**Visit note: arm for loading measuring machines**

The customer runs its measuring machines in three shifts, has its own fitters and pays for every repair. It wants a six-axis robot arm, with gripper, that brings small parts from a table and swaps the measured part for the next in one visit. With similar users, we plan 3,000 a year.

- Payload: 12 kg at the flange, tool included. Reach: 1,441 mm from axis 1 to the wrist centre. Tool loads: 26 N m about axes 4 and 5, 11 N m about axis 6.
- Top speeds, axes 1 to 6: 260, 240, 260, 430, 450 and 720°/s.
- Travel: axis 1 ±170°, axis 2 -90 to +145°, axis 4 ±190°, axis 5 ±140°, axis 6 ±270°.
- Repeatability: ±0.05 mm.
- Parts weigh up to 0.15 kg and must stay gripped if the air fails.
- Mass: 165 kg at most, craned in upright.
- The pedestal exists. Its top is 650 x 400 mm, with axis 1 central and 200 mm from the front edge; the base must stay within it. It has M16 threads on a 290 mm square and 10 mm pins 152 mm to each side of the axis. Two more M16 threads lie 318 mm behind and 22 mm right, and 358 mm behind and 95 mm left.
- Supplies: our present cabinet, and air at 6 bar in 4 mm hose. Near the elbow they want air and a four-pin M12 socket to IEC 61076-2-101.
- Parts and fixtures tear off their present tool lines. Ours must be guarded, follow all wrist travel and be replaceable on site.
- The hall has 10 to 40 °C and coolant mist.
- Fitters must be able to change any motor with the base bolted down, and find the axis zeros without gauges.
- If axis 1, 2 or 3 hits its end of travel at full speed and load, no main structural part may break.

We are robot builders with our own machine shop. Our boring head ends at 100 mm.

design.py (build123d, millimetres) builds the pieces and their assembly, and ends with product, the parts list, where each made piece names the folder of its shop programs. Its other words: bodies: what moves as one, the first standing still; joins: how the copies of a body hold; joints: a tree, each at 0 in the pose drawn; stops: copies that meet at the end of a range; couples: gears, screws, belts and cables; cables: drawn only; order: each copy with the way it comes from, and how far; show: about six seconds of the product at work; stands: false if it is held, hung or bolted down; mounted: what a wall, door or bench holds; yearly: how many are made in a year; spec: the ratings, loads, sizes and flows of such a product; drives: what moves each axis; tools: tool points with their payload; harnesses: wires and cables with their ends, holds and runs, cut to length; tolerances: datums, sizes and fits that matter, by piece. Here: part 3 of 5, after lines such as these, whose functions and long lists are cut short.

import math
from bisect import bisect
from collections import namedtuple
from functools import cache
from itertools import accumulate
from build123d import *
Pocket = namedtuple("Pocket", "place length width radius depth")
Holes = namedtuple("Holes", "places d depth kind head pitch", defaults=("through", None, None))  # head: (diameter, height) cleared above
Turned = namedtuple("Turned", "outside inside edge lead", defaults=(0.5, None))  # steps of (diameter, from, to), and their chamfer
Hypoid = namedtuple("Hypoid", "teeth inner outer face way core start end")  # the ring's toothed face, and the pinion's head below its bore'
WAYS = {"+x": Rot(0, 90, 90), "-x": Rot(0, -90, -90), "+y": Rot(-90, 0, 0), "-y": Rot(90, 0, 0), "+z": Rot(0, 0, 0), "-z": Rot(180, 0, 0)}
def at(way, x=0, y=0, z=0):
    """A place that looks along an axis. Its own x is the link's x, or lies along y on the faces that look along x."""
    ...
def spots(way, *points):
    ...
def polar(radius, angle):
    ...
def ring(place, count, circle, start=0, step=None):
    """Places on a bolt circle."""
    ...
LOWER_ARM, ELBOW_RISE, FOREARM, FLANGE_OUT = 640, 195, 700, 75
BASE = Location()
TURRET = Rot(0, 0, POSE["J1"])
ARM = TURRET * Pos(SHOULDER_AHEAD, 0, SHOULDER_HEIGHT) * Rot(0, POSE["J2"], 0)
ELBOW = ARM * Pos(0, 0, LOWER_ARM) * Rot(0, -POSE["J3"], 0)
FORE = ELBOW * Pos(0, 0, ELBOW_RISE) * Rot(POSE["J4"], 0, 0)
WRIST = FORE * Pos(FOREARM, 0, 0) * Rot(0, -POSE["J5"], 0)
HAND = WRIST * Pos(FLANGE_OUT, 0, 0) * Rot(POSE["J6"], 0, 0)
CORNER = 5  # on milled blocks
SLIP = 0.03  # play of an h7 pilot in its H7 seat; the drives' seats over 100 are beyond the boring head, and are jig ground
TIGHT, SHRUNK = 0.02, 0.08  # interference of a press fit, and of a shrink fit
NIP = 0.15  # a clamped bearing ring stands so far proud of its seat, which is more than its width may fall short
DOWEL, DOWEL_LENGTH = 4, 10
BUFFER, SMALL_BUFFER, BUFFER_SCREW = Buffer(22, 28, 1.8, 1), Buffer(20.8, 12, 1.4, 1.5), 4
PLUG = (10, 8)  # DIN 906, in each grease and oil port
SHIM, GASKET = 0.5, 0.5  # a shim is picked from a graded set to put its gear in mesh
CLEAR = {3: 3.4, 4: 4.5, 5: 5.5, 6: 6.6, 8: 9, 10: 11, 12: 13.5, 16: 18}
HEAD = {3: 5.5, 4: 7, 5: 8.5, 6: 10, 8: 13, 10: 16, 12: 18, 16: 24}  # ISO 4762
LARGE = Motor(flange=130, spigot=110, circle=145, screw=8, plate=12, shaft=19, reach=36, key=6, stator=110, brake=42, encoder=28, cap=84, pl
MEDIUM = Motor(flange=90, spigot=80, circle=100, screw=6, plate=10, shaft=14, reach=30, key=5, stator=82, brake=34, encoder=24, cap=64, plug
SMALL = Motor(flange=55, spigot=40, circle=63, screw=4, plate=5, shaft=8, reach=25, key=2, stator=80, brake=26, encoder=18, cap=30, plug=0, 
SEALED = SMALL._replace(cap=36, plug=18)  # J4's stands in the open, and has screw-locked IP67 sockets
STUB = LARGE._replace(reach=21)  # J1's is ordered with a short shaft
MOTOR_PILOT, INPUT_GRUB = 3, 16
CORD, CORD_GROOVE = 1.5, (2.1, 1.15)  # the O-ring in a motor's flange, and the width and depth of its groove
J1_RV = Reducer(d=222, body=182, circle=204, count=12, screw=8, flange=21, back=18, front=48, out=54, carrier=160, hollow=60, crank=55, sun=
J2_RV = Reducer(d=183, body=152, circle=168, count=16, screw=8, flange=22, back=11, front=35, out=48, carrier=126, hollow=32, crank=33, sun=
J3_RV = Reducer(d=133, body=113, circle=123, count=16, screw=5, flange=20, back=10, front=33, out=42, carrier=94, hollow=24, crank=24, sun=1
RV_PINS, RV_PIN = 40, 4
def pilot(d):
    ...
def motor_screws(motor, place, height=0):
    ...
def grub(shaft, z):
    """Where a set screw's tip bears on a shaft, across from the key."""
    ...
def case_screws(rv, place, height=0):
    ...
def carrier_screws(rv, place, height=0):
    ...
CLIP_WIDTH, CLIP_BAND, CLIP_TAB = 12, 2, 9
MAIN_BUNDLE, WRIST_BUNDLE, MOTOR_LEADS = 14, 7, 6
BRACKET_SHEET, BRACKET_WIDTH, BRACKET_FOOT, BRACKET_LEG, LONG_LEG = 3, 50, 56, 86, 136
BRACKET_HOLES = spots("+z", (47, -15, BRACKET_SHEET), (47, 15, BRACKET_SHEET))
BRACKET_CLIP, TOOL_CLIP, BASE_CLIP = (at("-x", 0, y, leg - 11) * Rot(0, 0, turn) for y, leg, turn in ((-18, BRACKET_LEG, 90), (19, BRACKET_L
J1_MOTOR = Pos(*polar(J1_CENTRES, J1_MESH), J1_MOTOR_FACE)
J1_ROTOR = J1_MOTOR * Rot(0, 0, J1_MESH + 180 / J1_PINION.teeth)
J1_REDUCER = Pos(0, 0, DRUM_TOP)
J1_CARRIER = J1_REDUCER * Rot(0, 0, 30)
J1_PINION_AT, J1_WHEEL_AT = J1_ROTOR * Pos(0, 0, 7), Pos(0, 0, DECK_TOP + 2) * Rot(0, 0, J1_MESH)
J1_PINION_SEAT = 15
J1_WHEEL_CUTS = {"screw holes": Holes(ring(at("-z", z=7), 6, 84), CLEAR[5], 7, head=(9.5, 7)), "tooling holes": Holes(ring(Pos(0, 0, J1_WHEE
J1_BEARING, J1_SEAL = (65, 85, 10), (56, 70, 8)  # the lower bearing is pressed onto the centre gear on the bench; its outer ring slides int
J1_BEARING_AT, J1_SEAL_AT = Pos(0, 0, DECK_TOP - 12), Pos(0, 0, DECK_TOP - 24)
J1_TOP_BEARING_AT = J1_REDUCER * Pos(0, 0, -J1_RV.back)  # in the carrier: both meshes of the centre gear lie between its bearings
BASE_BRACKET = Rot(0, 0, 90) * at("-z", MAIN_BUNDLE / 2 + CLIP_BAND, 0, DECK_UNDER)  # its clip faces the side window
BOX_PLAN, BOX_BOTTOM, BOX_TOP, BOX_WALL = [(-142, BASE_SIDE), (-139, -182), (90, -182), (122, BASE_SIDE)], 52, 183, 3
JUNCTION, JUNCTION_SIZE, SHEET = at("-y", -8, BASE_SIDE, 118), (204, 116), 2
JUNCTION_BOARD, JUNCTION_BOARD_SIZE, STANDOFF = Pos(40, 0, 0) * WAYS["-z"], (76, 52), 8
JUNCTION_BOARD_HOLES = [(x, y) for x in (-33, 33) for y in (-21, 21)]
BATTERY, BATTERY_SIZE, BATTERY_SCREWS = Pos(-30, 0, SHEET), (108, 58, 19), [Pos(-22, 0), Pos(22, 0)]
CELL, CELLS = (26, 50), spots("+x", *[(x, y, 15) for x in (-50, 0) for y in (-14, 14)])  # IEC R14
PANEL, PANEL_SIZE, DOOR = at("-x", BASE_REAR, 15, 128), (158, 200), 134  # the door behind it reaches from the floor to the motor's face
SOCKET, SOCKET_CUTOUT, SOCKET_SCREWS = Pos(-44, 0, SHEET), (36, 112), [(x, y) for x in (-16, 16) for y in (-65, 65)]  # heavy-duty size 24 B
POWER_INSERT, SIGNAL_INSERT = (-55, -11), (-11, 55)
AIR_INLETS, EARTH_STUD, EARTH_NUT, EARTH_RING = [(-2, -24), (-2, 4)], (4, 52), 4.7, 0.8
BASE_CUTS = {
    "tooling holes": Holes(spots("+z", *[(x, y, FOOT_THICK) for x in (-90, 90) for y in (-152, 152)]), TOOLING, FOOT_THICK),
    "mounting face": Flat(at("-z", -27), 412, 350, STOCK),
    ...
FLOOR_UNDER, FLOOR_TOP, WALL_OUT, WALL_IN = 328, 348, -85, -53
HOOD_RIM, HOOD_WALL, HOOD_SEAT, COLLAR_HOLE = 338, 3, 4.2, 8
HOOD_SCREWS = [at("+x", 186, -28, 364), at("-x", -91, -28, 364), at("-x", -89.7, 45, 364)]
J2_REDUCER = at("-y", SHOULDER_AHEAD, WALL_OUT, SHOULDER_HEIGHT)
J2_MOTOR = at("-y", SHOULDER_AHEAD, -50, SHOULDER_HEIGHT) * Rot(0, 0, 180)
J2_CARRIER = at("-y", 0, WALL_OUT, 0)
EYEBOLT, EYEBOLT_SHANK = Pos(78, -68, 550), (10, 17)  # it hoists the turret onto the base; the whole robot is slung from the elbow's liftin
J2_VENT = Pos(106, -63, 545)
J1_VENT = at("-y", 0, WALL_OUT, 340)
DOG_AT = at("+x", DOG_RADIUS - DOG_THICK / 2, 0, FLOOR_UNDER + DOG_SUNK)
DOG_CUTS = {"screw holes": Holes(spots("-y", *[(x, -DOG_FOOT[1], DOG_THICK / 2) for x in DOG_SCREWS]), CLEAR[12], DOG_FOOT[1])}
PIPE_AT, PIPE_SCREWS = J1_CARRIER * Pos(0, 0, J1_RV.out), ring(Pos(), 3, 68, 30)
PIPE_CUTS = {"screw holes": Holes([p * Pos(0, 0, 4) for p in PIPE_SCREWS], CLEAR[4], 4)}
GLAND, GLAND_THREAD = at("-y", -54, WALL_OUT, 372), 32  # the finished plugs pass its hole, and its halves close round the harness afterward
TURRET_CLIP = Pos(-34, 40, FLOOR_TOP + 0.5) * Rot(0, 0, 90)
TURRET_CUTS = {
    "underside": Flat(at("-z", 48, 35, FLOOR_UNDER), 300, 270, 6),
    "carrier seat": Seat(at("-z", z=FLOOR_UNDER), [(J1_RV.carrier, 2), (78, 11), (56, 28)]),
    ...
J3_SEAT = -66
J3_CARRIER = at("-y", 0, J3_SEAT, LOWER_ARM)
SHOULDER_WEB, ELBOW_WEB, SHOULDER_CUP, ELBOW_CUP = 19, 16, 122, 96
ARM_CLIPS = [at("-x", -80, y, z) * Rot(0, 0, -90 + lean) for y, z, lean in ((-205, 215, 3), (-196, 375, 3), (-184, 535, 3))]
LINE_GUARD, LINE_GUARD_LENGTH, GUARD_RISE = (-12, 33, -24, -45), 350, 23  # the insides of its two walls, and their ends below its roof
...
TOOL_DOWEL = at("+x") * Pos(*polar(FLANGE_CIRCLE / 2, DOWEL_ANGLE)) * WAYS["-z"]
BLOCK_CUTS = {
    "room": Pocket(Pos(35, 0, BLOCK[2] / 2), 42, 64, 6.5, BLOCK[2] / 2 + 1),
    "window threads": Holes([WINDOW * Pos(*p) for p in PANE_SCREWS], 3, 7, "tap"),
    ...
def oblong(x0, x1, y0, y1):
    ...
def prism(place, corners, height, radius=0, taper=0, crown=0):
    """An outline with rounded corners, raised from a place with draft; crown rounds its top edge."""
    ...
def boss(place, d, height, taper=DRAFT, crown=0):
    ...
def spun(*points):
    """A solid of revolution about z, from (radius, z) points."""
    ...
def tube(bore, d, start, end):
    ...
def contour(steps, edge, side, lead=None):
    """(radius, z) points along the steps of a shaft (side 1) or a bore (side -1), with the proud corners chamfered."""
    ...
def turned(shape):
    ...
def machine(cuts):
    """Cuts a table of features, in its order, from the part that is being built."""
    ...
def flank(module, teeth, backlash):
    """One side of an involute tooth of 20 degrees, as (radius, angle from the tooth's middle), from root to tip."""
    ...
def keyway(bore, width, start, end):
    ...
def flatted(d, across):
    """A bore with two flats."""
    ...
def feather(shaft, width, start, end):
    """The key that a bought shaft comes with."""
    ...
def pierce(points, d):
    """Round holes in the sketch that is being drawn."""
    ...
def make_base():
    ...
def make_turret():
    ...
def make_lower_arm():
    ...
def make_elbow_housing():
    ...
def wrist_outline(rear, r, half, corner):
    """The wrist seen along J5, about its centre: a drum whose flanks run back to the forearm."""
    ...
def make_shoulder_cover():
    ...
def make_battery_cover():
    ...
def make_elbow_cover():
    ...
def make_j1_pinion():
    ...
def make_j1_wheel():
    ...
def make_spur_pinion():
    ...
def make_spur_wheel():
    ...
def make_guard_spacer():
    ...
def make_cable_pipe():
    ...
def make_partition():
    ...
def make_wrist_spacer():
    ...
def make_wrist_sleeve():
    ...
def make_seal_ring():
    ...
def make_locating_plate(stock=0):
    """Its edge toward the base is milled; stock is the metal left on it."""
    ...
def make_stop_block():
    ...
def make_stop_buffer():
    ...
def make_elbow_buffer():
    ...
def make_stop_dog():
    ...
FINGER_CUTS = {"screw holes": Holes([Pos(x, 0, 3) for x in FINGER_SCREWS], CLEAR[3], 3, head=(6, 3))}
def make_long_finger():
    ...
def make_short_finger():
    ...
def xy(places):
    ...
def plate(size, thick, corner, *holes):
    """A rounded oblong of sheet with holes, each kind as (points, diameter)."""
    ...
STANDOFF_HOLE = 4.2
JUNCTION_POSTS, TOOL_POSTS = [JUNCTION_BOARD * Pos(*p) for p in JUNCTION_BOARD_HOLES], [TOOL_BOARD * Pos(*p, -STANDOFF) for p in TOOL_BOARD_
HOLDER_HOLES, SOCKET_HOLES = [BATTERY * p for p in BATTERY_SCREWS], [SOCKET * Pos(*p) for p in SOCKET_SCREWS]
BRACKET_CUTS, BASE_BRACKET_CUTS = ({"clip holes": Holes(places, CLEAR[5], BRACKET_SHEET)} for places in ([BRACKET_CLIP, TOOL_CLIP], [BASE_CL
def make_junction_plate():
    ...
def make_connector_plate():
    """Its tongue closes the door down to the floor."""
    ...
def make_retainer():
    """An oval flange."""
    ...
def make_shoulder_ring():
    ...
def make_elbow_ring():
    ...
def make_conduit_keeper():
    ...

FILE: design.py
def make_elbow_gasket():
    with BuildPart() as gasket:
        with BuildSketch():
            Circle(DOME_BRIM / 2)
            pierce([(0, 0)], DOME)
            pierce(xy(DOME_SCREWS), CLEAR[4])
        extrude(amount=GASKET)
    return gasket.part


def wrist_plate(thick, *openings):
    with BuildPart() as cover:
        with BuildSketch():
            add(wrist_outline(-WRIST_COVER_LENGTH, WRIST_DRUM / 2 - 1, 47, 36))
            for points, d in ((WRIST_COVER_SCREWS, CLEAR[3]), *openings):
                pierce(points, d)
        extrude(amount=thick)
    return cover.part


def make_wrist_cover():
    return wrist_plate(WRIST_COVER_THICK)


def make_wrist_gasket():
    return wrist_plate(GASKET, ([(0, 0)], 83), ([(-102, 0)], 56))


def ring_shim(bore, d, threads):
    with BuildPart() as shim:
        with BuildSketch():
            Circle(d / 2)
            pierce([(0, 0)], bore + 0.4)
            pierce(xy(threads.places), CLEAR[threads.d])
        extrude(amount=SHIM)
    return shim.part


def make_j4_shim():
    return ring_shim(68, J4_FRONT_SEAL[0], SPINDLE_CUTS["ring gear threads"])


def make_j5_shim():
    return ring_shim(CROSS_BEARING[1], J5_BEARING[0] - 0.5, HUB_CUTS["ring gear threads"])

def make_gripper_spacer():
    return plate((54, GRIPPER[1] + 4), GRIPPER_SPACER, 3, (GRIPPER_SCREWS, CLEAR[4]), ([(0, 0)], 16))


def make_motor_guard():
    (start, knee, length), t = TRAY, BRACKET_SHEET
    (run, rise), (dx, dz) = polar(length, TRAY_RISE), polar(t, TRAY_RISE - 90)
    with BuildPart() as guard:
        with BuildSketch(Plane.XZ) as side:
            Polygon((start, 0), (knee + t * math.tan(math.radians(TRAY_RISE / 2)), 0), (knee + run + dx, t + rise + dz), (knee + run, t + rise), (knee, t), (start, t), align=None)
            fillet(side.vertices().sort_by_distance((knee, t))[0], t)
            fillet(side.vertices().sort_by_distance((knee, 0))[0], 2 * t)
        extrude(amount=TRAY_WIDTH / 2, both=True)
        fillet([edge for edge in guard.edges() if abs(edge.length - t) < 0.01], CORNER)
        with Locations(*[(*p, t) for p in TRAY_SCREWS]):
            Hole(CLEAR[5] / 2)
    return guard.part


def make_line_guard():
    """A channel with one deep wall, which reaches past the flank of the arm."""
    (near, far, short, deep), t = LINE_GUARD, SHEET
    with BuildPart() as guard:
        with BuildSketch(Plane.YZ) as side:
            Polygon((near - t, short), (near, short), (near, 0), (far, 0), (far, deep), (far + t, deep), (far + t, t), (near - t, t), align=None)
            fillet([side.vertices().sort_by_distance((y, 0))[0] for y in (near, far)], t)
            fillet([side.vertices().sort_by_distance((y, t))[0] for y in (near - t, far + t)], 2 * t)
        extrude(amount=LINE_GUARD_LENGTH / 2, both=True)
        fillet([edge for edge in guard.edges() if abs(edge.length - t) < 0.01], CORNER)
        with Locations(*[(*spot, t) for spot in xy([ARM_CLIPS[1].inverse() * p for p in ARM_CLIPS])]):
            Hole(CLEAR[5] / 2)
    return guard.part


def make_window():
    return plate(PANE, SHEET, 2, (PANE_SCREWS, CLEAR[3]))


def make_window_frame():
    room = BLOCK_CUTS["room"]
    with BuildPart() as frame:
        add(make_window())
        with BuildSketch(Plane(WINDOW.inverse() * room.place)):
            RectangleRounded(room.length, room.width, 2)
        extrude(amount=SHEET, mode=Mode.SUBTRACT)
    return frame.part


def make_back_plate():
    return plate(PANE, SHEET, 2, (PANE_SCREWS, CLEAR[3]), (xy([BACK.inverse() * p for p in TOOL_POSTS]), STANDOFF_HOLE))


def make_valve_plate():
    return plate(VALVE_SIZE[:2], VALVE_PLATE, 3, (VALVE_SCREWS, CLEAR[6]), ([(2, 0)], 28))


def clamp_bracket(leg, cuts):
    t = BRACKET_SHEET
    with BuildPart() as bracket:
        with BuildSketch(Plane.XZ) as side:
            Polygon((0, 0), (BRACKET_FOOT, 0), (BRACKET_FOOT, t), (t, t), (t, leg), (0, leg), align=None)
            fillet(side.vertices().sort_by_distance((t, t))[0], t)
            fillet(side.vertices().sort_by_distance((0, 0))[0], 2 * t)
        extrude(amount=BRACKET_WIDTH / 2, both=True)
        with Locations(*BRACKET_HOLES):
            Hole(CLEAR[5] / 2)
        machine(cuts)
    return bracket.part


def make_clamp_bracket():
    return clamp_bracket(BRACKET_LEG, BRACKET_CUTS)


def make_base_bracket():
    """It holds the harness near the floor, so that 0.4 m of it lies on the J1 axis."""
    return clamp_bracket(LONG_LEG, BASE_BRACKET_CUTS)


BOARD, BOARD_CORNER = 1.6, 2


def make_encoder_board():
    return plate(JUNCTION_BOARD_SIZE, BOARD, BOARD_CORNER, (JUNCTION_BOARD_HOLES, 3.2))


def make_tool_board():
    return plate(TOOL_BOARD_SIZE, BOARD, BOARD_CORNER, (TOOL_BOARD_HOLES, 3.2))


# ================================================================ bought: servo motors, flange face at z = 0 and shaft along +z
def motor_body(m, start, end):
    """The square case, with its corners cut back for the screw heads."""
    across = m.circle - HEAD[m.screw] - 2
    with BuildPart() as case:
        with BuildSketch(Plane.XY.offset(start)):
            Rectangle(m.flange, m.flange)
            Rectangle(across, across, rotation=45, mode=Mode.INTERSECT)
        extrude(amount=end - start)
    return case.part


def motor_inside(m):
    """Diameters of journal, bearing, rotor and stator pack, and the bearing's width."""
    return m.shaft + 4, 2 * m.shaft + 8, round(0.5 * m.flange), round(0.88 * m.flange), m.plate - 1


def motor_sockets(m):
    """The mouths of the power socket and the encoder socket."""
    rear, out = -m.stator - m.brake, m.flange / 2 + m.plug / 2 + 3
    if m.plug:
        return Pos(out, -0.18 * m.flange, rear + m.plug), Pos(out, 0.18 * m.flange, rear - 2)
    return at("-z", 0, 21.4, rear - m.encoder), at("-z", 0, 0, rear - m.encoder - 5)


@cache
def motor_housing(m):
    journal, bearing, _, pack, width = motor_inside(m)
    with BuildPart() as housing:
        add(motor_body(m, -m.stator, 0))
        with BuildSketch():
            RectangleRounded(m.flange, m.flange, max(0.1 * m.flange, 8))
            pierce(xy(motor_screws(m, Pos())), CLEAR[m.screw])
        extrude(amount=-m.plate)
        add(tube(0, pilot(m.spigot), 0, MOTOR_PILOT))
        add([tube(0, pack, -m.stator, -m.plate - 1), tube(0, bearing, -m.plate - 1, -2), tube(0, journal + 1, -2, MOTOR_PILOT)], mode=Mode.SUBTRACT)
        add(tube(m.seal - CORD_GROOVE[0], m.seal + CORD_GROOVE[0], -CORD_GROOVE[1], 0), mode=Mode.SUBTRACT)
    return housing.part


@cache
def motor_cord(m):
    return Torus(m.seal / 2, CORD / 2)


def motor_o_ring(m, place):
    return place * Pos(0, 0, -CORD_GROOVE[1] / 2) * motor_cord(m)


@cache
def motor_winding(m):
    _, _, rotor, pack, _ = motor_inside(m)
    low, high, head = 2 - m.stator, -m.plate - 3, 0.1 * m.flange
    return spun((rotor / 2 + 3, low), (pack / 2 - 3, low), (pack / 2 - 3, low + head), (pack / 2, low + head), (pack / 2, high - head), (pack / 2 - 3, high - head), (pack / 2 - 3, high),
                (rotor / 2 + 3, high), (rotor / 2 + 3, high - head), (rotor / 2 + 0.5, high - head), (rotor / 2 + 0.5, low + head), (rotor / 2 + 3, low + head))


@cache
def motor_bearing(m):
    journal, bearing, _, _, width = motor_inside(m)
    return tube(journal + 0.06, bearing, 0, width)


@cache
def motor_rotor(m):
    """Shaft, magnets, brake disc and code disc."""
    journal, _, rotor, pack, width = motor_inside(m)
    disc, rear = -m.stator - width - 4, -m.stator - m.brake
    with BuildPart() as shaft:
        add([tube(0, pilot(m.shaft), 7, m.reach), tube(0, journal, rear - 6, 7), tube(0, rotor, 2 - m.stator + 0.1 * m.flange, -m.plate - 3 - 0.1 * m.flange)])
        add([tube(0, journal + 3, -m.stator + 0.1, -m.plate - 1.1), tube(0, pack - 14, disc - 3, disc), tube(0, m.cap - 12, rear - 6, rear - 4), feather(m.shaft, m.key, 9, m.reach - 1)])
        if m in (LARGE, STUB):
            add(tube(0, 6, m.reach - 16, m.reach), mode=Mode.SUBTRACT)
    return shaft.part


@cache
def motor_brake(m):
    journal, bearing, _, pack, width = motor_inside(m)
    disc, rear, (x, y, z) = -m.stator - width - 4, -m.stator - m.brake, motor_sockets(m)[0].position
    with BuildPart() as brake:
        add(motor_body(m, rear, -m.stator))
        if m.plug:
            add(prism(Pos(0, y, rear), oblong(m.flange / 2 - 8, x + m.plug / 2, -m.plug / 2, m.plug / 2), z - rear, 5))
        else:
            add(prism(Pos(0, y, z), oblong(-8.5, 8.5, -6, 6), rear - z))
        add([tube(0, bearing, -m.stator - width, -m.stator), tube(0, journal + 1, rear, -m.stator), tube(0, pack - 10, disc - 3.3, disc + 0.3)], mode=Mode.SUBTRACT)
    return brake.part


@cache
def motor_encoder(m):
    """The cap, with the reading head and its board behind the code disc."""
    rear, (x, y, z) = -m.stator - m.brake, motor_sockets(m)[1].position
    with BuildPart() as cap:
        add(boss(at("-z", z=rear), m.cap, m.encoder, 3, 4))
        if m.plug:
            add(prism(Pos(0, y, z - 18), oblong(0, x + 9, -9, 9), 18, 4))
        else:
            add(prism(Pos(0, 0, z), oblong(-8, 8, -4, 4), 6))
        add(tube(0, m.cap - 8, rear - 8, rear), mode=Mode.SUBTRACT)
    return cap.part


def motor_bearings(m, place):
    return [place * Pos(0, 0, z) * motor_bearing(m) for z in (-m.plate - 1, -m.stator - motor_inside(m)[4])]


# ================================================================ bought: cycloidal reducers, seat of the case at z = 0 and output along +z
RV_DISCS_AT, RV_DISC_GAP, RV_THREAD = -2, 0.5, 20


def rv_planets(rv):
    """Where the planet gears lie: under the hollow reducer, and sunk into the output face of the others."""
    return (-rv.back - 10, -rv.back - 2) if rv is J1_RV else (rv.out - 8, rv.out - 1)


def rv_posts(rv):
    return xy(ring(Pos(), 3, 2 * rv.crank + 6, 60))


@cache
def rv_case(rv):
    with BuildPart() as case:
        add(turned(Turned([(pilot(rv.body), -rv.back, -6), (rv.body - 3.2, -6, -3), (pilot(rv.body), -3, 0), (rv.d, 0, rv.flange), (rv.body, rv.flange, rv.front)], [(pilot(rv.carrier) + 0.12, -rv.back, rv.front)])))
        with Locations(*case_screws(rv, Pos(), rv.flange)):
            Hole(CLEAR[rv.screw] / 2)
        with BuildSketch(Plane.XY.offset(RV_DISCS_AT + 0.1)):
            with PolarLocations(rv.carrier / 2 + 0.2, RV_PINS):
                Circle(RV_PIN / 2)
        extrude(amount=2 * rv.disc - 0.2)
    return case.part


@cache
def rv_carrier(rv):
    """Two flanges on three posts."""
    cranks, top = xy(ring(Pos(), 3, 2 * rv.crank)), RV_DISCS_AT + 2 * rv.disc
    with BuildPart() as carrier:
        add([tube(rv.hollow, pilot(rv.carrier), -rv.back, RV_DISCS_AT), tube(rv.hollow, pilot(rv.carrier), top, rv.out)])
        with BuildSketch(Plane.XY.offset(RV_DISCS_AT)):
            with Locations(*rv_posts(rv)):
                Circle(0.08 * rv.carrier)
        extrude(amount=2 * rv.disc)
        with Locations(*cranks):
            Hole(0.07 * rv.carrier)
        if rv is not J1_RV:
            with Locations(*cranks):
                add(tube(0, 2 * rv.crank - rv.sun + 1, rv.out - 9, rv.out), mode=Mode.SUBTRACT)
        else:
            with Locations(*[p * Pos(0, 0, rv.out) for p in PIPE_SCREWS]):
                Hole(2, 10)
            add([tube(0, J1_BEARING[1], -rv.back, J1_BEARING[2] - rv.back), tube(0, 78, -rv.back, J1_BEARING[2] + 2 - rv.back)], mode=Mode.SUBTRACT)
        with Locations(*carrier_screws(rv, Pos())):
            Hole(rv.bolt / 2, RV_THREAD)
    return carrier.part


@cache
def rv_disc(rv):
    """The throw of the cranks is left out."""
    lobes, tip = RV_PINS - 1, (rv.carrier - RV_PIN) / 2 - 0.1
    with BuildPart() as disc:
        with BuildSketch():
            Circle(tip)
            with PolarLocations(tip + 0.4, lobes):
                Circle(RV_PIN / 2 + 0.3, mode=Mode.SUBTRACT)
            pierce([(0, 0)], rv.hollow)
            pierce(rv_posts(rv), 0.16 * rv.carrier + 4)
            pierce(xy(ring(Pos(), 3, 2 * rv.crank)), 0.17 * rv.carrier)
        extrude(amount=rv.disc - RV_DISC_GAP)
    return disc.part


def rv_discs(rv, place):
    return [place * Pos(0, 0, RV_DISCS_AT + z) * rv_disc(rv) for z in (0, rv.disc + RV_DISC_GAP)]


@cache
def rv_crank(rv):
    low, high = rv_planets(rv)
    with BuildPart() as crank:
        add([tube(0, 0.14 * rv.carrier, min(low, -rv.back), rv.out - 1), tube(0, 0.17 * rv.carrier, RV_DISCS_AT, RV_DISCS_AT + 2 * rv.disc), tube(0, 2 * rv.crank - rv.sun - 0.6, low, high)])
    return crank.part


def input_grub(m):
    return grub(pilot(m.shaft), INPUT_GRUB)


def rv_input(rv, m, behind):
    """The input gear, drawn on its motor, which stands so far behind the seat."""
    with BuildPart() as gear:
        add([tube(m.shaft, rv.hollow - 2, 7, m.reach + 1), tube(0, rv.hollow - 2, m.reach + 1, m.reach + 6), tube(0, rv.sun, m.reach + 5, behind + rv.out - 1)])
        add([keyway(m.shaft, m.key, 7, m.reach), input_grub(m) * tube(0, 4, -1, 8)], mode=Mode.SUBTRACT)
    return gear.part


def centre_gear():
    """The hollow input gear of J1, drawn from the underside of its wheel."""
    with BuildPart() as gear:
        add(turned(Turned([(J1_BEARING[0] + TIGHT, -14, -4), (70 - SLIP, -4, 14), (96, 14, 19), (J1_RV.sun, 19, 30), (J1_BEARING[0] - TIGHT / 2, 30, 41)], [(58, -14, 41)])))
        with Locations(*J1_WHEEL_CUTS["screw holes"].places):
            Hole(2.5)
    return gear.part


def o_ring(rv):
    return Torus(rv.body / 2 - 0.8, 1)


# ================================================================ bought: lapped gear sets
# Each pinion has one spiral tooth, which runs in the curved gaps of its ring; the flanks are drawn straight and with play
HYPOID = {"J4": Hypoid(50, 56, 75, ELBOW_PARTING + 10.3, -1, 20, 50, 73), "J5": Hypoid(45, 32, 41, 72.7, 1, 12, 113, 125), "J6": Hypoid(30, 16.5, 28, 75.7, 1, 12, 125, 141)}
HYPOID_FLANK, HYPOID_TIP_ROOM, HYPOID_PLAY = math.tan(math.radians(25)), 0.3, 0.1
SHAFTS = {"J4": (ELBOW * J4_SHAFT, 0, J4_SPAN), "J5": (FORE * J5_SHAFT, J5_MOTOR_ANGLE, WRIST_SPAN), "J6": (FORE * J6_SHAFT, J6_MOTOR_ANGLE, WRIST_SPAN)}
WHEELS = {axis: wheel_in_mesh(place, angle, SPURS[axis][1].teeth) for axis, (place, angle, _) in SHAFTS.items()}
RINGS = {"J4": FORE * J6_LINE, "J5": WRIST * J5_LINE, "J6": WRIST * J5_LINE}


def hypoid_mesh(axis):
    """The pinion's place on its ring, its offset, and the lead of its tooth, negative for a left hand."""
    h, place = HYPOID[axis], RINGS[axis].inverse() * WHEELS[axis]
    middle, along = (place * Pos(0, 0, -(h.start + h.end) / 2)).position, place.z_axis.direction
    offset = middle.cross(along).Z
    lead = 2 * math.pi * offset / (h.teeth - middle.dot(along) / (h.core / 2 + 1))
    return place, offset, -h.way * round(lead, 1)


def hypoid_ring(axis, profile, holes=(), key=None):
    h, (place, offset, lead) = HYPOID[axis], hypoid_mesh(axis)
    pitch, toward = abs(lead), place.inverse().z_axis.direction * -h.way
    crest = -h.end + lead * math.atan2(toward.Y, toward.X) / (2 * math.pi)
    ends = [math.sqrt(max(r * r - offset ** 2, 0)) - place.position.dot(place.z_axis.direction) for r in (h.inner - 1.2, h.outer + 2)]

    def side(half, z):
        """Where the pinion's flank passes over the turning ring."""
        return [Rot(0, 0, (crest - s) / math.copysign(pitch, offset) * 360 / h.teeth) * Pos(*xy([place * Pos(0, 0, s + half)])[0], z) for s in (ends[0] + (ends[1] - ends[0]) * k / 4 for k in range(5))]

    outlines = []
    for depth in (-0.1, pitch / 2 + HYPOID_TIP_ROOM):
        half = pitch / 4 + HYPOID_PLAY + (pitch / 4 - depth) * HYPOID_FLANK
        a, b = ([p.position for p in side(s * half, h.face - h.way * depth)] for s in (1, -1))
        outlines.append(Wire([Edge.make_spline(a), Edge.make_line(a[-1], b[-1]), Edge.make_spline(b[::-1]), Edge.make_line(b[0], a[0])]))
    with BuildPart() as gear:
        add(spun(*profile))
        with PolarLocations(0, h.teeth):
            add(Solid.make_loft(outlines, ruled=True), mode=Mode.SUBTRACT)
        for places, d in holes:
            with Locations(*xy(places)):
                add(tube(0, d, 0, 200), mode=Mode.SUBTRACT)
        if key:
            add(key, mode=Mode.SUBTRACT)
    return gear.part


def j4_ring():
    (_, inner, outer, face, *_), back, web = HYPOID["J4"], J4_RING_BACK - SHIM, J4_RING_BACK - J4_RING_WEB
    return hypoid_ring("J4", [(34, back), (34, web), (inner, web), (inner, face), (outer, face), (outer, back)], [(SPINDLE_CUTS["ring gear threads"].places, CLEAR[5])])


def j5_ring():
    (_, inner, outer, face, *_), seat, spigot, shoulder = HYPOID["J5"], HUB_END + SHIM, (J5_BEARING[0] - TIGHT / 2) / 2, J5_BEARING_END + SHIM
    profile = [(13, seat), (spigot - 0.3, seat), (spigot, seat + 0.3), (spigot, shoulder), (35, shoulder), (35, 68.2), (outer, 68.2), (outer, face), (inner, face), (inner, 70), (13, 70)]
    return hypoid_ring("J5", profile, [(J5_RING_SCREWS, CLEAR[3])], [p * tube(0, 6, J5_RING_WEB, 10) for p in J5_RING_SCREWS])


def j6_ring():
    (_, inner, outer, face, *_), seat, top = HYPOID["J6"], HUB_END + SHIM, CROSS_END + 0.5
    return hypoid_ring("J6", [(5, seat), (12, seat), (12, 70.7), (outer, 70.7), (outer, face), (inner, face), (inner, 73.5), (10.5, 73.5), (10.5, top), (5, top)], key=flatted(*RING_DRIVE))


def hypoid_pinion(axis):
    """Its shaft ends in a keyseat and M8 x 1."""
    h, span, lead = HYPOID[axis], SHAFTS[axis][2], hypoid_mesh(axis)[2]
    pitch, root = abs(lead), h.core / 2
    tip = root + HYPOID_TIP_ROOM + pitch / 2
    flank = [(r, pitch / 4 + (r - tip + pitch / 4) * HYPOID_FLANK) for r in (root, tip + 0.1)]
    gap = Face(Wire.make_polygon([(r, 0, z) for r, z in flank] + [(r, 0, -z) for r, z in flank[::-1]]))
    turn = Solid.sweep(gap, Edge.make_helix(pitch, pitch, root, lefthand=lead < 0), is_frenet=True)
    journal, shoulder, (collar, width) = PINION_BEARING[0] + TIGHT / 2, -span - PINION_SHIM[2], PINION_COLLAR
    with BuildPart() as shaft:
        add(turned(Turned([(2 * tip, -h.end, -h.start)], [], 0.3)))
        for k in range(-1, math.ceil((h.end - h.start) / pitch)):
            add(Pos(0, 0, (k + 0.5) * pitch - h.end) * turn, mode=Mode.SUBTRACT)
        with BuildSketch(Plane.XZ) as half:
            tail = contour([(journal, shoulder, -0.5), (10 - TIGHT, -0.5, 13.5), (8, 13.5, 21)], 0.3, 1)[2:]
            Polygon((0, -h.start), (root - 0.05, -h.start), (collar / 2, shoulder - width), (collar / 2, shoulder), (journal / 2, shoulder), *tail, (0, tail[-1][1]), align=None)
            fillet(half.vertices().sort_by_distance((journal / 2, shoulder))[0], PINION_FILLET)
        revolve(axis=Axis.Z)
        machine({"keyseat": Pocket(SHAFT_KEY, KEY[0], KEY[2], KEY[0] / 2, KEY_SEAT)})
    return shaft.part


def mitre_gear(back, key=None):
    """A straight bevel gear of 45 degrees with its apex at the origin; back is the rest of its section."""
    m, r = MITRE_MODULE, MITRE_MODULE * MITRE_TEETH / 2
    cone = r * math.sqrt(2)
    toe, heel = 1 - MITRE_FACE / cone, lambda up, f=1: (f * (r + up / math.sqrt(2)), f * (r - up / math.sqrt(2)))
    side = flank(m, MITRE_TEETH * math.sqrt(2), MITRE_BACKLASH / 2)
    half = [polar(rad, 180 / MITRE_TEETH / math.sqrt(2) - a) for rad, a in side]
    half += [(half[-1][0] + 0.5, half[-1][1] + 0.1)]
    gap = [(u - cone, v) for u, v in half] + [(u - cone, -v) for u, v in half[::-1]]
    ends = [Wire.make_polygon([(heel(u, f)[0], v * f, heel(u, f)[1]) for u, v in gap]) for f in (toe - 0.02, 1.02)]
    with BuildPart() as gear:
        add(spun(heel(-2.2 * m, toe), heel(m, toe), heel(m), heel(-2.5 * m), *back))
        with PolarLocations(0, MITRE_TEETH, 180 / MITRE_TEETH):
            add(Solid.make_loft(ends, ruled=True), mode=Mode.SUBTRACT)
        if key:
            add(key, mode=Mode.SUBTRACT)
    return gear.part


def bevel_pinion():
    return mitre_gear([(14, 38), (14, CROSS_SEATS[0] - SHIM), (7, CROSS_SEATS[0] - SHIM), (7, 34), (27, 34)], flatted(*BEVEL_DRIVE))


def bevel_ring():
    return mitre_gear([(31.1, 39), (32.5, 41), (32.5, J6_BEARING_AT - SHIM), (MITRE_BORE / 2, J6_BEARING_AT - SHIM), (MITRE_BORE / 2, 33)], [p * tube(0, 4, -1, 6) for p in MITRE_GRUBS])


# ================================================================ bought: bearings, seals, fasteners, fittings
@cache
def inner_ring(size):
    bore, d, width = size
    return tube(bore, bore + 0.32 * (d - bore), 0, width)


@cache
def outer_ring(size):
    """With its balls or rollers and their cage."""
    bore, d, width = size
    race, rim = (bore + 0.32 * (d - bore)) / 2 + 0.05, (bore + 0.7 * (d - bore)) / 2
    return spun((d / 2, 0), (d / 2, width), (rim, width), (rim, width - 0.3), (race, width - 0.3), (race, 0.3), (rim, 0.3), (rim, 0))


def grooved_ring(size, outer):
    """A ring of a deep-groove bearing whose outer ring floats in its seat: the row of balls keeps it on the inner one."""
    bore, d, width = size
    balls = lambda play: Pos(0, 0, width / 2) * Torus((bore + d) / 4, 0.14 * (d - bore) + play)
    return outer_ring(size) + balls(0) if outer else inner_ring(size) - balls(0.05)


def j4_bearing_ring(outer):
    bore, d, width = J4_BEARING
    r = 58 + 0.1 * outer
    race = [(r, 0), (r, 5), (r + 6, width / 2), (r, width - 5), (r, width)]
    with BuildPart() as part:
        add(spun(*race, ((d if outer else bore) / 2, width), ((d if outer else bore) / 2, 0)))
        with Locations(*ring(Pos(0, 0, width), 10, J4_CIRCLES[outer])):
            CounterBoreHole(CLEAR[5] / 2, 4.75, 5.5) if outer else Hole(CLEAR[5] / 2)
    return part.part


@cache
def lip_seal(size):
    shaft, d, width = size
    r, rim, wall = shaft / 2, d / 2, (d - shaft) / 7
    return spun((rim, 0), (rim, width), (rim - wall, width), (rim - wall, wall), (r + 1.4 * wall, wall), (r + wall, 0.85 * width), (r, 0.7 * width), (r + 0.5 * wall, 0))


def hexagon(across, start, end):
    return prism(Pos(0, 0, start), [polar(across / math.sqrt(3), a) for a in range(0, 360, 60)], end - start)


SOCKET_KEY, BUTTON_HEAD = {3: 2.5, 4: 3, 5: 4, 6: 5, 8: 6, 10: 8, 12: 10, 16: 14}, {3: 5.7, 4: 7.6, 5: 9.5, 6: 10.5}


@cache
def screw(standard, d, length):
    tip = min(0.12 * d, 0.6)
    if standard == "ISO4762":
        r, high, key = HEAD[d] / 2, d, SOCKET_KEY[d]
        head = [(r, 0), (r, 0.9 * d), (r - 0.085 * d, d)]
    else:
        r, high, key = BUTTON_HEAD[d] / 2, 0.55 * d, 0.8 * SOCKET_KEY[d]
        head = [(r, 0), (r, 0.15 * high), (0.9 * r, 0.4 * high), (0.48 * r, high)]
    with BuildPart() as part:
        add(spun((0, -length), (d / 2 - tip, -length), (d / 2, tip - length), (d / 2, 0), *head, (0, high)))
        add(hexagon(key, 0.45 * high, high), mode=Mode.SUBTRACT)
    return part.part


@cache
def nut(d, across, high):
    return hexagon(across, 0, high) - tube(0, d, 0, high)


@cache
def lock_nut(d):
    """ISO 10511."""
    across, high, total = {3: (5.5, 2.4, 4), 4: (7, 3.2, 5), 5: (8, 4.7, 6.2)}[d]
    return nut(d, across, high) + tube(d, 0.9 * across, high, total)


@cache
def set_screw(d):
    """ISO 4026, as long as it is thick."""
    return turned(Turned([(d, -d, 0)], [], 0.1 * d)) - hexagon(d / 2, -0.4 * d, 0)


@cache
def taper_plug():
    """DIN 906, which jams tight in its thread; drawn without its taper of 1 in 16"""
    d, length = PLUG
    return turned(Turned([(d, -length, 0)], [], 0.6)) - hexagon(d / 2, -length / 2, 0)


@cache
def cover_collar():
    return tube(6.4, COLLAR_HOLE + SHRUNK, 0, HOOD_SEAT) + tube(6.4, 13, HOOD_SEAT, HOOD_SEAT + 1)


@cache
def parallel_key():
    with BuildPart() as key:
        with BuildSketch(Plane.XY.offset(-KEY_SEAT)):
            SlotOverall(KEY[2], KEY[0], rotation=90)
        extrude(amount=KEY[1])
    return key.part


@cache
def standoff():
    return tube(3, STANDOFF_HOLE, 0, SHEET + STANDOFF)


def clip_eye(place, bundle):
    """The middle of a P-clip's eye; its x runs along the cable."""
    return place * Pos(0, bundle / 2 + CLIP_TAB, bundle / 2 + CLIP_BAND)


@cache
def p_clip(bundle):
    eye = clip_eye(Pos(), bundle) * WAYS["+x"]
    with BuildPart() as clip:
        add(eye * tube(bundle, bundle + 2 * CLIP_BAND - 0.2, -CLIP_WIDTH / 2, CLIP_WIDTH / 2))
        with BuildSketch():
            Polygon(*oblong(-CLIP_WIDTH / 2, CLIP_WIDTH / 2, -6, bundle / 2 + CLIP_TAB - 1), align=None)
            pierce([(0, 0)], CLEAR[5])
        extrude(amount=CLIP_BAND)
    return clip.part


def gland():
    return (hexagon(36, 0, 7) + tube(0, GLAND_THREAD, -9, 0) + boss(Pos(0, 0, 7), 32, 20, 0, 4)) - tube(0, MAIN_BUNDLE, -9, 27)


def eyebolt():
    d, length = EYEBOLT_SHANK
    return tube(0, d, -length, 0) + spun((0, 0), (12.5, 0), (12.5, 4), (7.5, 10), (0, 10)) + at("+y", z=22.5) * Torus(17.5, 5)


@cache
def dowel():
    return turned(Turned([(DOWEL, 0, DOWEL_LENGTH)], [], 0.4))


def tool_socket():
    """An M12 feed-through, IEC 61076-2-101 A: the harness's plug comes out through the hole and is screwed on, and the flange goes in without turning."""
    return (plate((24, 24), 3, 4, (xy(TOOL_SOCKET_SCREWS), CLEAR[3])) + tube(0, 15, -12, 0) + tube(0, 12, 3, 14)) - tube(0, 8, 6, 14)


def base_socket():
    with BuildPart() as socket:
        with BuildSketch():
            RectangleRounded(44, 140, 4)
            pierce(SOCKET_SCREWS, CLEAR[4])
        extrude(amount=4)
        add(prism(Pos(), oblong(-21.5, 21.5, -59.5, 59.5), 28, 4))
        add([prism(Pos(), oblong(-17, 17, POWER_INSERT[0], SIGNAL_INSERT[1]), 28), socket_insert(*POWER_INSERT), socket_insert(*SIGNAL_INSERT)], mode=Mode.SUBTRACT)
    return socket.part


def socket_insert(start, end):
    return prism(Pos(0, 0, -10), oblong(-17, 17, start, end), 32) + prism(Pos(), oblong(-20, 20, start, end), 2)


def fitting(thread, length, across, d, high, bore):
    """A screw-in fitting or socket: thread below z = 0, hexagon and barrel above."""
    return (tube(0, thread, -length, 0) + hexagon(across, 0, 4) + tube(0, d, 4, high)) - tube(0, bore, -length, high)


def battery_holder():
    length, width, high = BATTERY_SIZE
    with BuildPart() as holder:
        add([prism(Pos(), oblong(-length / 2, length / 2, -width / 2, width / 2), high, 2), tube(0, 9, -4, 0)])
        add(prism(Pos(0, 0, 2), oblong(-CELL[1], CELL[1], -CELL[0] / 2, CELL[0] / 2), 6), mode=Mode.SUBTRACT)
        add([p * tube(0, CELL[0], 0, CELL[1]) for p in CELLS] + [p * tube(0, 8, 2, high) for p in BATTERY_SCREWS], mode=Mode.SUBTRACT)
        with Locations(*BATTERY_SCREWS):
            Hole(CLEAR[3] / 2)
    return holder.part


@cache
def cell():
    return tube(0, CELL[0], 0, CELL[1] - 1.5) + tube(0, 7, 0, CELL[1])


def jaw_section(play, start, end):
    foot, top = GRIPPER[2] + 1 - JAW[2], GRIPPER[2] + 1
    half = [(6.2 + play, foot - play), (6.2 + play, foot + 2.5 + play), (JAW[1] / 2 + play, foot + 2.5 + play), (JAW[1] / 2 + play, top)]
    return prism(at("+x", start), half + [(-y, z) for y, z in half[::-1]], end - start)


@cache
def gripper_body():
    length, width, high = GRIPPER
    with BuildPart() as body:
        add([prism(Pos(), oblong(-length / 2, length / 2, -width / 2, width / 2), high, 3), tube(0, 9, -4, 0)])
        add(jaw_section(0.04, -JAW[0] - STROKE - 1, JAW[0] + STROKE + 1), mode=Mode.SUBTRACT)
        add(prism(Pos(0, 0, RACK_AT - 0.5), oblong(-RACK - STROKE - 1, RACK + STROKE + 1, -5.5, 5.5), 6), mode=Mode.SUBTRACT)
        machine({"screw holes": Holes([Pos(*p, high / 2) for p in GRIPPER_SCREWS], CLEAR[4], high / 2, head=(7.4, high / 2))})
        for way, y in (("-y", -width / 2), ("+y", width / 2)):
            machine({"side holes": Holes(spots(way, (-17, y, 8), (17, y, 8)), 5, 0.6, "flat"), "switch groove": Pocket(at(way, 0, y, 10), 3, 18, 1, 2)})
    return body.part


@cache
def gripper_jaw():
    with BuildPart() as jaw:
        add([jaw_section(0, 0.5, 1 + JAW[0]), prism(Pos(0, 0, RACK_AT), oblong(-RACK, RACK, 0.3, 5), 3.4), prism(Pos(0, 0, RACK_AT), oblong(1, RACK, 0.3, 5), 5)])
        with Locations(*[(x, 0, GRIPPER[2]) for x in FINGER_SCREWS]):
            Hole(1.5)
    return jaw.part


@cache
def throttle():
    """The head of a gripper's exhaust throttle."""
    return hexagon(8, 0, 3) + boss(Pos(0, 0, 3), 6, 3, 0, 0.8)


def valve_block():
    length, width, high = VALVE_SIZE
    with BuildPart() as valves:
        add(prism(Pos(), oblong(-length / 2, length / 2, -width / 2, width / 2), high, 2))
        machine({"screw holes": Holes([Pos(*p, high / 2) for p in VALVE_SCREWS], CLEAR[4], high / 2, head=(7.5, high / 2)),
                 "overrides and exhausts": Holes(spots("+y", (-22, width / 2, 7), (-14, width / 2, 15), (16, width / 2, 10)), 4, 2, "flat")})
    return valves.part


# ================================================================ places of the drives, and the screws
J4_MOTOR, J5_MOTOR, J6_MOTOR = ELBOW * wrist_motor(J4_SHAFT, 0), FORE * wrist_motor(J5_SHAFT, J5_MOTOR_ANGLE), FORE * wrist_motor(J6_SHAFT, J6_MOTOR_ANGLE) * Rot(0, 0, 180)
MOTORS = {"J1": (LARGE, J1_MOTOR), "J2": (LARGE, TURRET * J2_MOTOR), "J3": (MEDIUM, ELBOW * J3_MOTOR), "J4": (SEALED, J4_MOTOR), "J5": (SMALL, J5_MOTOR), "J6": (SMALL, J6_MOTOR)}
PINIONS = {axis: pinion_in_mesh(place, angle) for axis, (place, angle, _) in SHAFTS.items()}
ROTORS = {axis: place * at("-z", z=SPUR_ROOM + MOTOR_WALL) for axis, place in PINIONS.items()}
SHAFT_BEARINGS = [place * Pos(0, 0, z - span) for place, _, span in SHAFTS.values() for z in (0, PINION_BEARING[2])]
TAIL_BEARINGS = [place * Pos(0, 0, -TAIL_BEARING[2]) for place, _, _ in SHAFTS.values()]
RETAINERS = [place * Pos(0, 0, NIP) * RETAINER_TURN[axis] for axis, (place, _, _) in SHAFTS.items()]
DOWELS = [HAND * TOOL_DOWEL, *[frame * p for frame, cuts in ((ELBOW * J4_SHAFT, INPUT_CUTS), (FORE, FORE_CUTS), (FORE, WRIST_CUTS)) for p in cuts["dowel holes"].places]]
BUFFERS = [ARM * STOP_BLOCK_AT * p for p in BLOCK_BUFFERS]
SMALL_BUFFERS = [ARM * ARM_BUFFER, ELBOW * ELBOW_BUFFER]

REDUCERS = {"J1": (J1_RV, J1_REDUCER, TURRET * J1_CARRIER), "J2": (J2_RV, TURRET * J2_REDUCER, ARM * J2_CARRIER), "J3": (J3_RV, ELBOW * J3_REDUCER, ARM * J3_CARRIER)}
SEAL_RINGS = [FORE * at("+y", FOREARM, -WRIST_IN), WRIST * J6_LINE * Pos(0, 0, TILT_END)]
BRACKETS = [BASE_BRACKET, ELBOW * PARTITION_PLACE * ELBOW_BRACKET]
BRACKET_CLIPS = [BRACKETS[0] * BASE_CLIP, BRACKETS[1] * BRACKET_CLIP, BRACKETS[1] * TOOL_CLIP]
MAIN_CLIPS = [BRACKET_CLIPS[0], TURRET * TURRET_CLIP, *[ARM * p for p in ARM_CLIPS], ELBOW * ELBOW_CLIP]
JAWS = [HAND * place * Rot(0, 0, turn) for place in GRIPPERS for turn in (0, 180)]
FINGERS = [place * Pos(0, 0, GRIPPER[2] + 1) for place in JAWS]
GRUBS = [TURRET * J2_MOTOR * input_grub(LARGE), ELBOW * J3_MOTOR * input_grub(MEDIUM), *[WRIST * J6_LINE * p for p in MITRE_GRUBS]]
PLUGS = [*BASE_CUTS["grease port"].places, *[ARM * p for p in ARM_CUTS["grease ports"].places], *[ELBOW * p for p in ELBOW_CUTS["oil port"].places],
         *BASE_CUTS["grease drain"].places, TURRET * J2_VENT, ELBOW * J3_VENT, *[ELBOW * J4_SHAFT * p for p in INPUT_CUTS["oil drain"].places], *[FORE * p for p in WRIST_CUTS["oil ports"].places], TURRET * J1_VENT]

Screws = namedtuple("Screws", "body places standard d length")


def caps(body, frame, holes, d, length, above=0, standard="ISO4762"):
    """Screws in a set of holes, with their heads so far above them."""
    return Screws(body, [frame * p * Pos(0, 0, above) for p in getattr(holes, "places", holes)], standard, d, length)


def buttons(*words):
    return caps(*words, standard="ISO7380")


# Cap screws are of class 12.9 and go in with thread locker. Plugs, and those flat joints of the gear rooms that have no O-ring or gasket,
# get anaerobic sealant. Neither is listed as a piece or a join
SCREWS = {
    "J1 wheel screw": caps("J1 centre gear", J1_WHEEL_AT, J1_WHEEL_CUTS["screw holes"], 5, 12),
    "J1 pinion screw": caps("J1 rotor", J1_PINION_AT, [Pos()], 6, 16, J1_PINION_SEAT + 2),
    "J1 motor screw": caps("base", BASE, BASE_CUTS["motor threads"], 8, 25, LARGE.plate),
    "J1 case screw": caps("base", BASE, BASE_CUTS["reducer threads"], 8, 35, J1_RV.flange),
    "Base bracket screw": caps("base", BRACKETS[0], BRACKET_HOLES, 5, 12),
    "Base clip screw": caps("base", BASE, MAIN_CLIPS[:1], 5, 12, CLIP_BAND),
    "Junction plate screw": caps("base", BASE, BASE_CUTS["junction threads"], 4, 10, SHEET),
    "Encoder board screw": buttons("base", JUNCTION, JUNCTION_POSTS, 3, 8, STANDOFF + BOARD),
    "Holder screw": buttons("base", JUNCTION, HOLDER_HOLES, 3, 8, 2),
    "Battery cover screw": buttons("base", BASE, BASE_CUTS["cover threads"], 5, 12, BOX_WALL),
    "Panel screw": buttons("base", BASE, BASE_CUTS["panel threads"], 5, 12, SHEET),
    "Socket screw": caps("base", PANEL, SOCKET_HOLES, 4, 12, 4),
    "J1 carrier screw": caps("turret", TURRET, TURRET_CUTS["carrier screw seats"], 10, 30, -13),
    "Pipe screw": caps("turret", TURRET * PIPE_AT, PIPE_CUTS["screw holes"], 4, 12),
    "Dog screw": caps("turret", TURRET * DOG_AT, DOG_CUTS["screw holes"], 12, 35),
    "Turret clip screw": caps("turret", BASE, MAIN_CLIPS[1:2], 5, 10, CLIP_BAND),
    "J2 case screw": caps("turret", TURRET, TURRET_CUTS["reducer threads"], 8, 35, J2_RV.flange),
    "J2 motor screw": caps("turret", TURRET, TURRET_CUTS["motor threads"], 8, 25, LARGE.plate),
    "Front cover screw": buttons("turret", TURRET, HOOD_SCREWS[:1], 6, 12, HOOD_SEAT + 1),
    "Rear cover screw": buttons("turret", TURRET, HOOD_SCREWS[1:], 6, 12, HOOD_SEAT + 1),
    "J2 carrier screw": caps("lower arm", ARM, ARM_CUTS["shoulder screw holes"], 10, 40, RING_THICK),
    "J3 carrier screw": caps("lower arm", ARM, ARM_CUTS["elbow screw holes"], 8, 35, RING_THICK),
    "Stop block screw": caps("lower arm", ARM * STOP_BLOCK_AT, STOP_BLOCK_CUTS["screw hole"], 10, 45),
    "Stop buffer screw": buttons("lower arm", BASE, BUFFERS, BUFFER_SCREW, 8, BUFFER.floor),
    "Arm buffer screw": buttons("lower arm", ARM, [ARM_BUFFER], BUFFER_SCREW, 8, SMALL_BUFFER.floor),
    "Elbow buffer screw": buttons("elbow", ELBOW, [ELBOW_BUFFER], BUFFER_SCREW, 8, SMALL_BUFFER.floor),
    "Arm clip screw": caps("lower arm", ARM, ARM_CLIPS, 5, 35, CLIP_BAND + GUARD_RISE + SHEET),
    "J3 case screw": caps("elbow", ELBOW, ELBOW_CUTS["reducer threads"], 5, 30, J3_RV.flange),
    "J3 motor screw": caps("elbow", ELBOW, ELBOW_CUTS["motor threads"], 6, 20, MEDIUM.plate),
    "Guard screw": buttons("elbow", ELBOW, ELBOW_CUTS["guard threads"], 5, 10, BRACKET_SHEET),
    "Elbow clip screw": caps("elbow", ELBOW, [ELBOW_CLIP], 5, 10, CLIP_BAND),
    "J4 bearing screw": caps("elbow", ELBOW, ELBOW_CUTS["bearing threads"], 5, 25, J4_BEARING[2] - 5.5),
    "Partition screw": caps("elbow", ELBOW * PARTITION_PLACE, PARTITION_CUTS["screw holes"], 4, 20),
    "Elbow bracket screw": caps("elbow", BRACKETS[1], BRACKET_HOLES, 5, 10),
    "J4 clip screw": caps("elbow", BASE, BRACKET_CLIPS[1:], 5, 12, CLIP_BAND),
    "Tool socket screw": buttons("elbow", ELBOW, ELBOW_CUTS["socket threads"], 3, 8, 3),
    "Elbow cover screw": buttons("elbow", ELBOW * DOME_PLACE, DOME_SCREWS, 4, 10, GASKET + DOME_WALL),
    "Input housing screw": caps("elbow", ELBOW * J4_SHAFT, INPUT_CUTS["screw holes"], 5, 16),
    "Motor clip screw": caps("elbow", ELBOW * J4_SHAFT, [INPUT_CLIP], 5, 8, CLIP_BAND),
    "J4 retainer screw": caps("elbow", RETAINERS[0], RETAINER_SCREWS, 4, 12, RETAINER_THICK),
    "Motor plate screw": caps("elbow", ELBOW * J4_SHAFT, MOTOR_PLATE_CUTS["screw holes"].places[4:], 4, 16),
    "J4 motor screw": caps("elbow", BASE, motor_screws(SMALL, J4_MOTOR), 4, 20, SMALL.plate),
    "Forearm screw": caps("forearm", FORE * J6_LINE, SPINDLE_CUTS["forearm screw holes"], 5, 45),
    "J4 ring screw": caps("forearm", FORE * J6_LINE, SPINDLE_CUTS["ring gear threads"], 5, 16, J4_RING_WEB),
    "Forearm clip screw": caps("forearm", FORE, [FORE_CLIP], 5, 8, CLIP_BAND),
    "Forearm cover screw": buttons("forearm", FORE, FORE_CUTS["hatch threads"], 4, 10, GASKET + SHEET),
    "Gear case screw": caps("forearm", FORE, NOSE_CUTS["forearm screw holes"], 5, 20),
    "Wrist screw": caps("forearm", FORE, NOSE_CUTS["wrist screw holes"], 5, 30),
    "J5 motor screw": caps("forearm", BASE, motor_screws(SMALL, J5_MOTOR), 4, 12, SMALL.plate),
    "J6 motor screw": caps("forearm", BASE, motor_screws(SMALL, J6_MOTOR), 4, 12, SMALL.plate),
    "Wrist retainer screw": caps("forearm", FORE, WRIST_CUTS["retainer threads"], 4, 16, NIP + RETAINER_THICK),
    "J5 seal ring screw": caps("forearm", SEAL_RINGS[0], SEAL_RING_CUTS["screw holes"], 3, 8),
    "Wrist cover screw": buttons("forearm", FORE, WRIST_CUTS["cover threads"], 3, 8, GASKET + WRIST_COVER_THICK),
    "J5 ring screw": caps("wrist", WRIST * J5_LINE, HUB_CUTS["ring gear threads"], 3, 10, J5_RING_WEB),
    "Hub screw": caps("wrist", WRIST, TILT_CUTS["hub screw seats"], 4, 16, -6),
    "J6 seal ring screw": caps("wrist", SEAL_RINGS[1], SEAL_RING_CUTS["screw holes"], 3, 8),
    "Keeper screw": buttons("wrist", WRIST, TILT_CUTS["keeper threads"], 3, 8, SHEET),
    "Cross shaft screw": caps("cross shaft", WRIST * J5_LINE, CROSS_CUTS["end thread"], 5, 12, 2.5),
    "Flange screw": caps("flange", HAND, BLOCK_CUTS["flange screw seats"], 4, 16, 10 - BLOCK[0]),
    "Lower gripper screw": caps("flange", HAND, BLOCK_CUTS["lower gripper threads"], 4, 20, GRIPPER[2] / 2),
    "Side gripper screw": caps("flange", HAND, BLOCK_CUTS["side gripper threads"], 4, 25, GRIPPER_SPACER + GRIPPER[2] / 2),
    "Valve screw": caps("flange", HAND, BLOCK_CUTS["valve threads"], 4, 30, VALVE_PLATE + VALVE_SIZE[2] / 2),
    "Tool board screw": buttons("flange", HAND, TOOL_POSTS, 3, 8, STANDOFF + BOARD),
    "Back plate screw": buttons("flange", HAND, BLOCK_CUTS["back threads"], 3, 8, SHEET),
    "Window screw": buttons("flange", HAND, BLOCK_CUTS["window threads"], 3, 10, 2 * SHEET),
    **{f"Finger screw {jaw}": caps(f"jaw {jaw}", place, FINGER_CUTS["screw holes"], 3, 8) for jaw, place in zip("ABCD", FINGERS)},
}


def screws(name):
    return [place * screw(*SCREWS[name][2:]) for place in SCREWS[name].places]


if __name__ == "__main__":
    spur_wheel, spur_pinion, retainer, wrist_spacer = make_spur_wheel(), make_spur_pinion(), make_retainer(), make_wrist_spacer()
    seal_ring, keeper, long_finger, short_finger = make_seal_ring(), make_conduit_keeper(), make_long_finger(), make_short_finger()
    wrist_sleeve, cross_shim, pinion_shim, air_inlet = make_wrist_sleeve(), tube(15.1, 21, 0, SHIM), tube(PINION_SHIM[0] + 0.1, PINION_SHIM[1], 0, PINION_SHIM[2]), fitting(12, 12, 14, 11, 14, 4)
    stop_buffer, elbow_buffer, guard_spacer = make_stop_buffer(), make_elbow_buffer(), make_guard_spacer()
    large, small = [MOTORS[axis][1] for axis in ("J1", "J2")], [J5_MOTOR, J6_MOTOR]
    assembly = Compound(children=[
        BASE * make_base(),  # Base-1
        BASE * make_locating_plate(),  # Locating plate-1
        BASE * make_battery_cover(),  # Battery cover-1
        JUNCTION * make_junction_plate(),  # Junction plate-1
        JUNCTION * JUNCTION_BOARD * Pos(0, 0, STANDOFF) * make_encoder_board(),  # Encoder board-1
        *[JUNCTION * p * Pos(0, 0, -SHEET) * standoff() for p in JUNCTION_POSTS],  # Standoff
        JUNCTION * BATTERY * battery_holder(),  # Battery holder-1
        *[JUNCTION * BATTERY * p * cell() for p in CELLS],  # Cell
        PANEL * make_connector_plate(),  # Connector plate-1
        PANEL * SOCKET * base_socket(),  # Base socket-1
        PANEL * SOCKET * socket_insert(*SIGNAL_INSERT),  # Socket insert-1
        PANEL * SOCKET * socket_insert(*POWER_INSERT),  # Power insert-1
        *[PANEL * Pos(*p, SHEET) * air_inlet for p in AIR_INLETS],  # Air inlet
        *[PANEL * Pos(*p, -6) * nut(12, 18, 6) for p in AIR_INLETS],  # Air inlet nut
        PANEL * at("-z", *EARTH_STUD, SHEET) * tube(0, 5, 0, 16),  # Earth stud-1
        PANEL * at("-z", *EARTH_STUD) * nut(5, 8, EARTH_NUT),  # Earth nut-1
        PANEL * at("-z", *EARTH_STUD, -EARTH_NUT - EARTH_RING) * lock_nut(5),  # Earth lock nut-1
        *[PANEL * p * at("-z", z=-SHEET) * lock_nut(4) for p in SOCKET_HOLES],  # Socket nut
        *[JUNCTION * p * at("-z", z=-SHEET) * lock_nut(3) for p in HOLDER_HOLES],  # Holder nut
        *[p * at("-z", z=-BRACKET_SHEET) * lock_nut(5) for p in BRACKET_CLIPS],  # Clip nut
        J1_SEAL_AT * lip_seal(J1_SEAL),  # J1 seal-1
        J1_BEARING_AT * grooved_ring(J1_BEARING, False),  # J1 bearing inner-1
        J1_BEARING_AT * grooved_ring(J1_BEARING, True),  # J1 bearing outer-1
        J1_TOP_BEARING_AT * inner_ring(J1_BEARING),  # J1 top bearing inner-1
        J1_TOP_BEARING_AT * outer_ring(J1_BEARING),  # J1 top bearing outer-1
        J1_WHEEL_AT * centre_gear(),  # J1 input gear-1
        J1_WHEEL_AT * make_j1_wheel(),  # J1 wheel-1
        J1_PINION_AT * make_j1_pinion(),  # J1 pinion-1
        J1_PINION_AT * tube(6.4, 25, J1_PINION_SEAT, J1_PINION_SEAT + 2),  # J1 pinion washer-1
        *[p * motor_housing(LARGE) for p in large],  # Large motor housing
        *[p * motor_winding(LARGE) for p in large],  # Large motor stator
        J1_ROTOR * motor_rotor(STUB),  # Stub motor rotor-1
        TURRET * J2_MOTOR * motor_rotor(LARGE),  # Large motor rotor-1
        *[bearing for p in large for bearing in motor_bearings(LARGE, p)],  # Large motor bearing
        *[p * motor_brake(LARGE) for p in large],  # Large motor brake
        *[p * motor_encoder(LARGE) for p in large],  # Large motor encoder
        *[motor_o_ring(LARGE, p) for p in large],  # Large motor O ring
        J1_REDUCER * rv_case(J1_RV),  # J1 pin housing-1
        J1_REDUCER * Pos(0, 0, -4.5) * o_ring(J1_RV),  # J1 O ring-1
        TURRET * J1_CARRIER * rv_carrier(J1_RV),  # J1 carrier-1
        *rv_discs(J1_RV, TURRET * J1_CARRIER),  # J1 disc
        *[p * rv_crank(J1_RV) for p in ring(TURRET * J1_CARRIER, 3, 2 * J1_RV.crank)],  # J1 crank
        TURRET * make_turret(),  # Turret-1
        TURRET * PIPE_AT * make_cable_pipe(),  # Cable pipe-1
        TURRET * make_shoulder_cover(),  # Shoulder cover-1
        *[TURRET * p * cover_collar() for p in HOOD_SCREWS],  # Cover collar
        TURRET * GLAND * gland(),  # Gland-1
        TURRET * EYEBOLT * eyebolt(),  # Eyebolt-1
        TURRET * DOG_AT * make_stop_dog(),  # Stop dog-1
        TURRET * J2_REDUCER * rv_case(J2_RV),  # J2 pin housing-1
        TURRET * J2_REDUCER * Pos(0, 0, -4.5) * o_ring(J2_RV),  # J2 O ring-1
        TURRET * J2_MOTOR * rv_input(J2_RV, LARGE, J2_MOTOR.position.Y - WALL_OUT),  # J2 input gear-1
        ARM * J2_CARRIER * rv_carrier(J2_RV),  # J2 carrier-1
        *rv_discs(J2_RV, ARM * J2_CARRIER),  # J2 disc
        *[p * rv_crank(J2_RV) for p in ring(ARM * J2_CARRIER, 3, 2 * J2_RV.crank)],  # J2 crank
        ARM * make_lower_arm(),  # Lower arm-1
        ARM * STOP_BLOCK_AT * make_stop_block(),  # Stop block-1
        *[p * stop_buffer for p in BUFFERS],  # Stop buffer
        *[p * elbow_buffer for p in SMALL_BUFFERS],  # Elbow buffer
        ARM * J2_CARRIER * Pos(0, 0, J2_RV.out + SHOULDER_WEB) * make_shoulder_ring(),  # Shoulder ring-1
        ARM * J3_CARRIER * Pos(0, 0, J3_RV.out + ELBOW_WEB) * make_elbow_ring(),  # Elbow ring-1
        ARM * LINE_GUARD_AT * make_line_guard(),  # Line guard-1
        *[ARM * p * Pos(0, 0, CLIP_BAND) * guard_spacer for p in ARM_CLIPS],  # Guard spacer
        *[p * p_clip(MAIN_BUNDLE) for p in MAIN_CLIPS],  # Harness clip
        *[p * taper_plug() for p in PLUGS],  # Lubricant plug
        ARM * J3_CARRIER * rv_carrier(J3_RV),  # J3 carrier-1
        *rv_discs(J3_RV, ARM * J3_CARRIER),  # J3 disc
        *[p * rv_crank(J3_RV) for p in ring(ARM * J3_CARRIER, 3, 2 * J3_RV.crank)],  # J3 crank
        ELBOW * J3_REDUCER * rv_case(J3_RV),  # J3 pin housing-1
        ELBOW * J3_REDUCER * Pos(0, 0, -4.5) * o_ring(J3_RV),  # J3 O ring-1
        ELBOW * J3_MOTOR * rv_input(J3_RV, MEDIUM, J3_MOTOR.position.Y - J3_SEAT),  # J3 input gear-1
        ELBOW * J3_MOTOR * motor_housing(MEDIUM),  # Medium motor housing-1
        ELBOW * J3_MOTOR * motor_winding(MEDIUM),  # Medium motor stator-1
        ELBOW * J3_MOTOR * motor_rotor(MEDIUM),  # Medium motor rotor-1
        *motor_bearings(MEDIUM, ELBOW * J3_MOTOR),  # Medium motor bearing
        ELBOW * J3_MOTOR * motor_brake(MEDIUM),  # Medium motor brake-1
        ELBOW * J3_MOTOR * motor_encoder(MEDIUM),  # Medium motor encoder-1
        motor_o_ring(*MOTORS["J3"]),  # Medium motor O ring-1
        ELBOW * make_elbow_housing(),  # Elbow housing-1
        ELBOW * TRAY_AT * make_motor_guard(),  # Motor guard-1
        ELBOW * DOME_PLACE * make_elbow_gasket(),  # Elbow gasket-1
        ELBOW * DOME_PLACE * Pos(0, 0, GASKET) * make_elbow_cover(),  # Elbow cover-1
        ELBOW * TOOL_SOCKET * tool_socket(),  # Tool socket-1
        ELBOW * AIR_OUTLET * fitting(10, 8, 13, 10, 16, 4),  # Air outlet-1
        ELBOW * PARTITION_PLACE * make_partition(),  # Partition-1
        ELBOW * PARTITION_PLACE * at("-z", z=J4_REAR_SEAL[2]) * lip_seal(J4_REAR_SEAL),  # J4 rear seal-1
        ELBOW * J4_LINE * at("-x", BARREL_FRONT - 4) * lip_seal(J4_FRONT_SEAL),  # J4 front seal-1
        BRACKETS[0] * make_base_bracket(),  # Base bracket-1
        BRACKETS[1] * make_clamp_bracket(),  # Clamp bracket-1
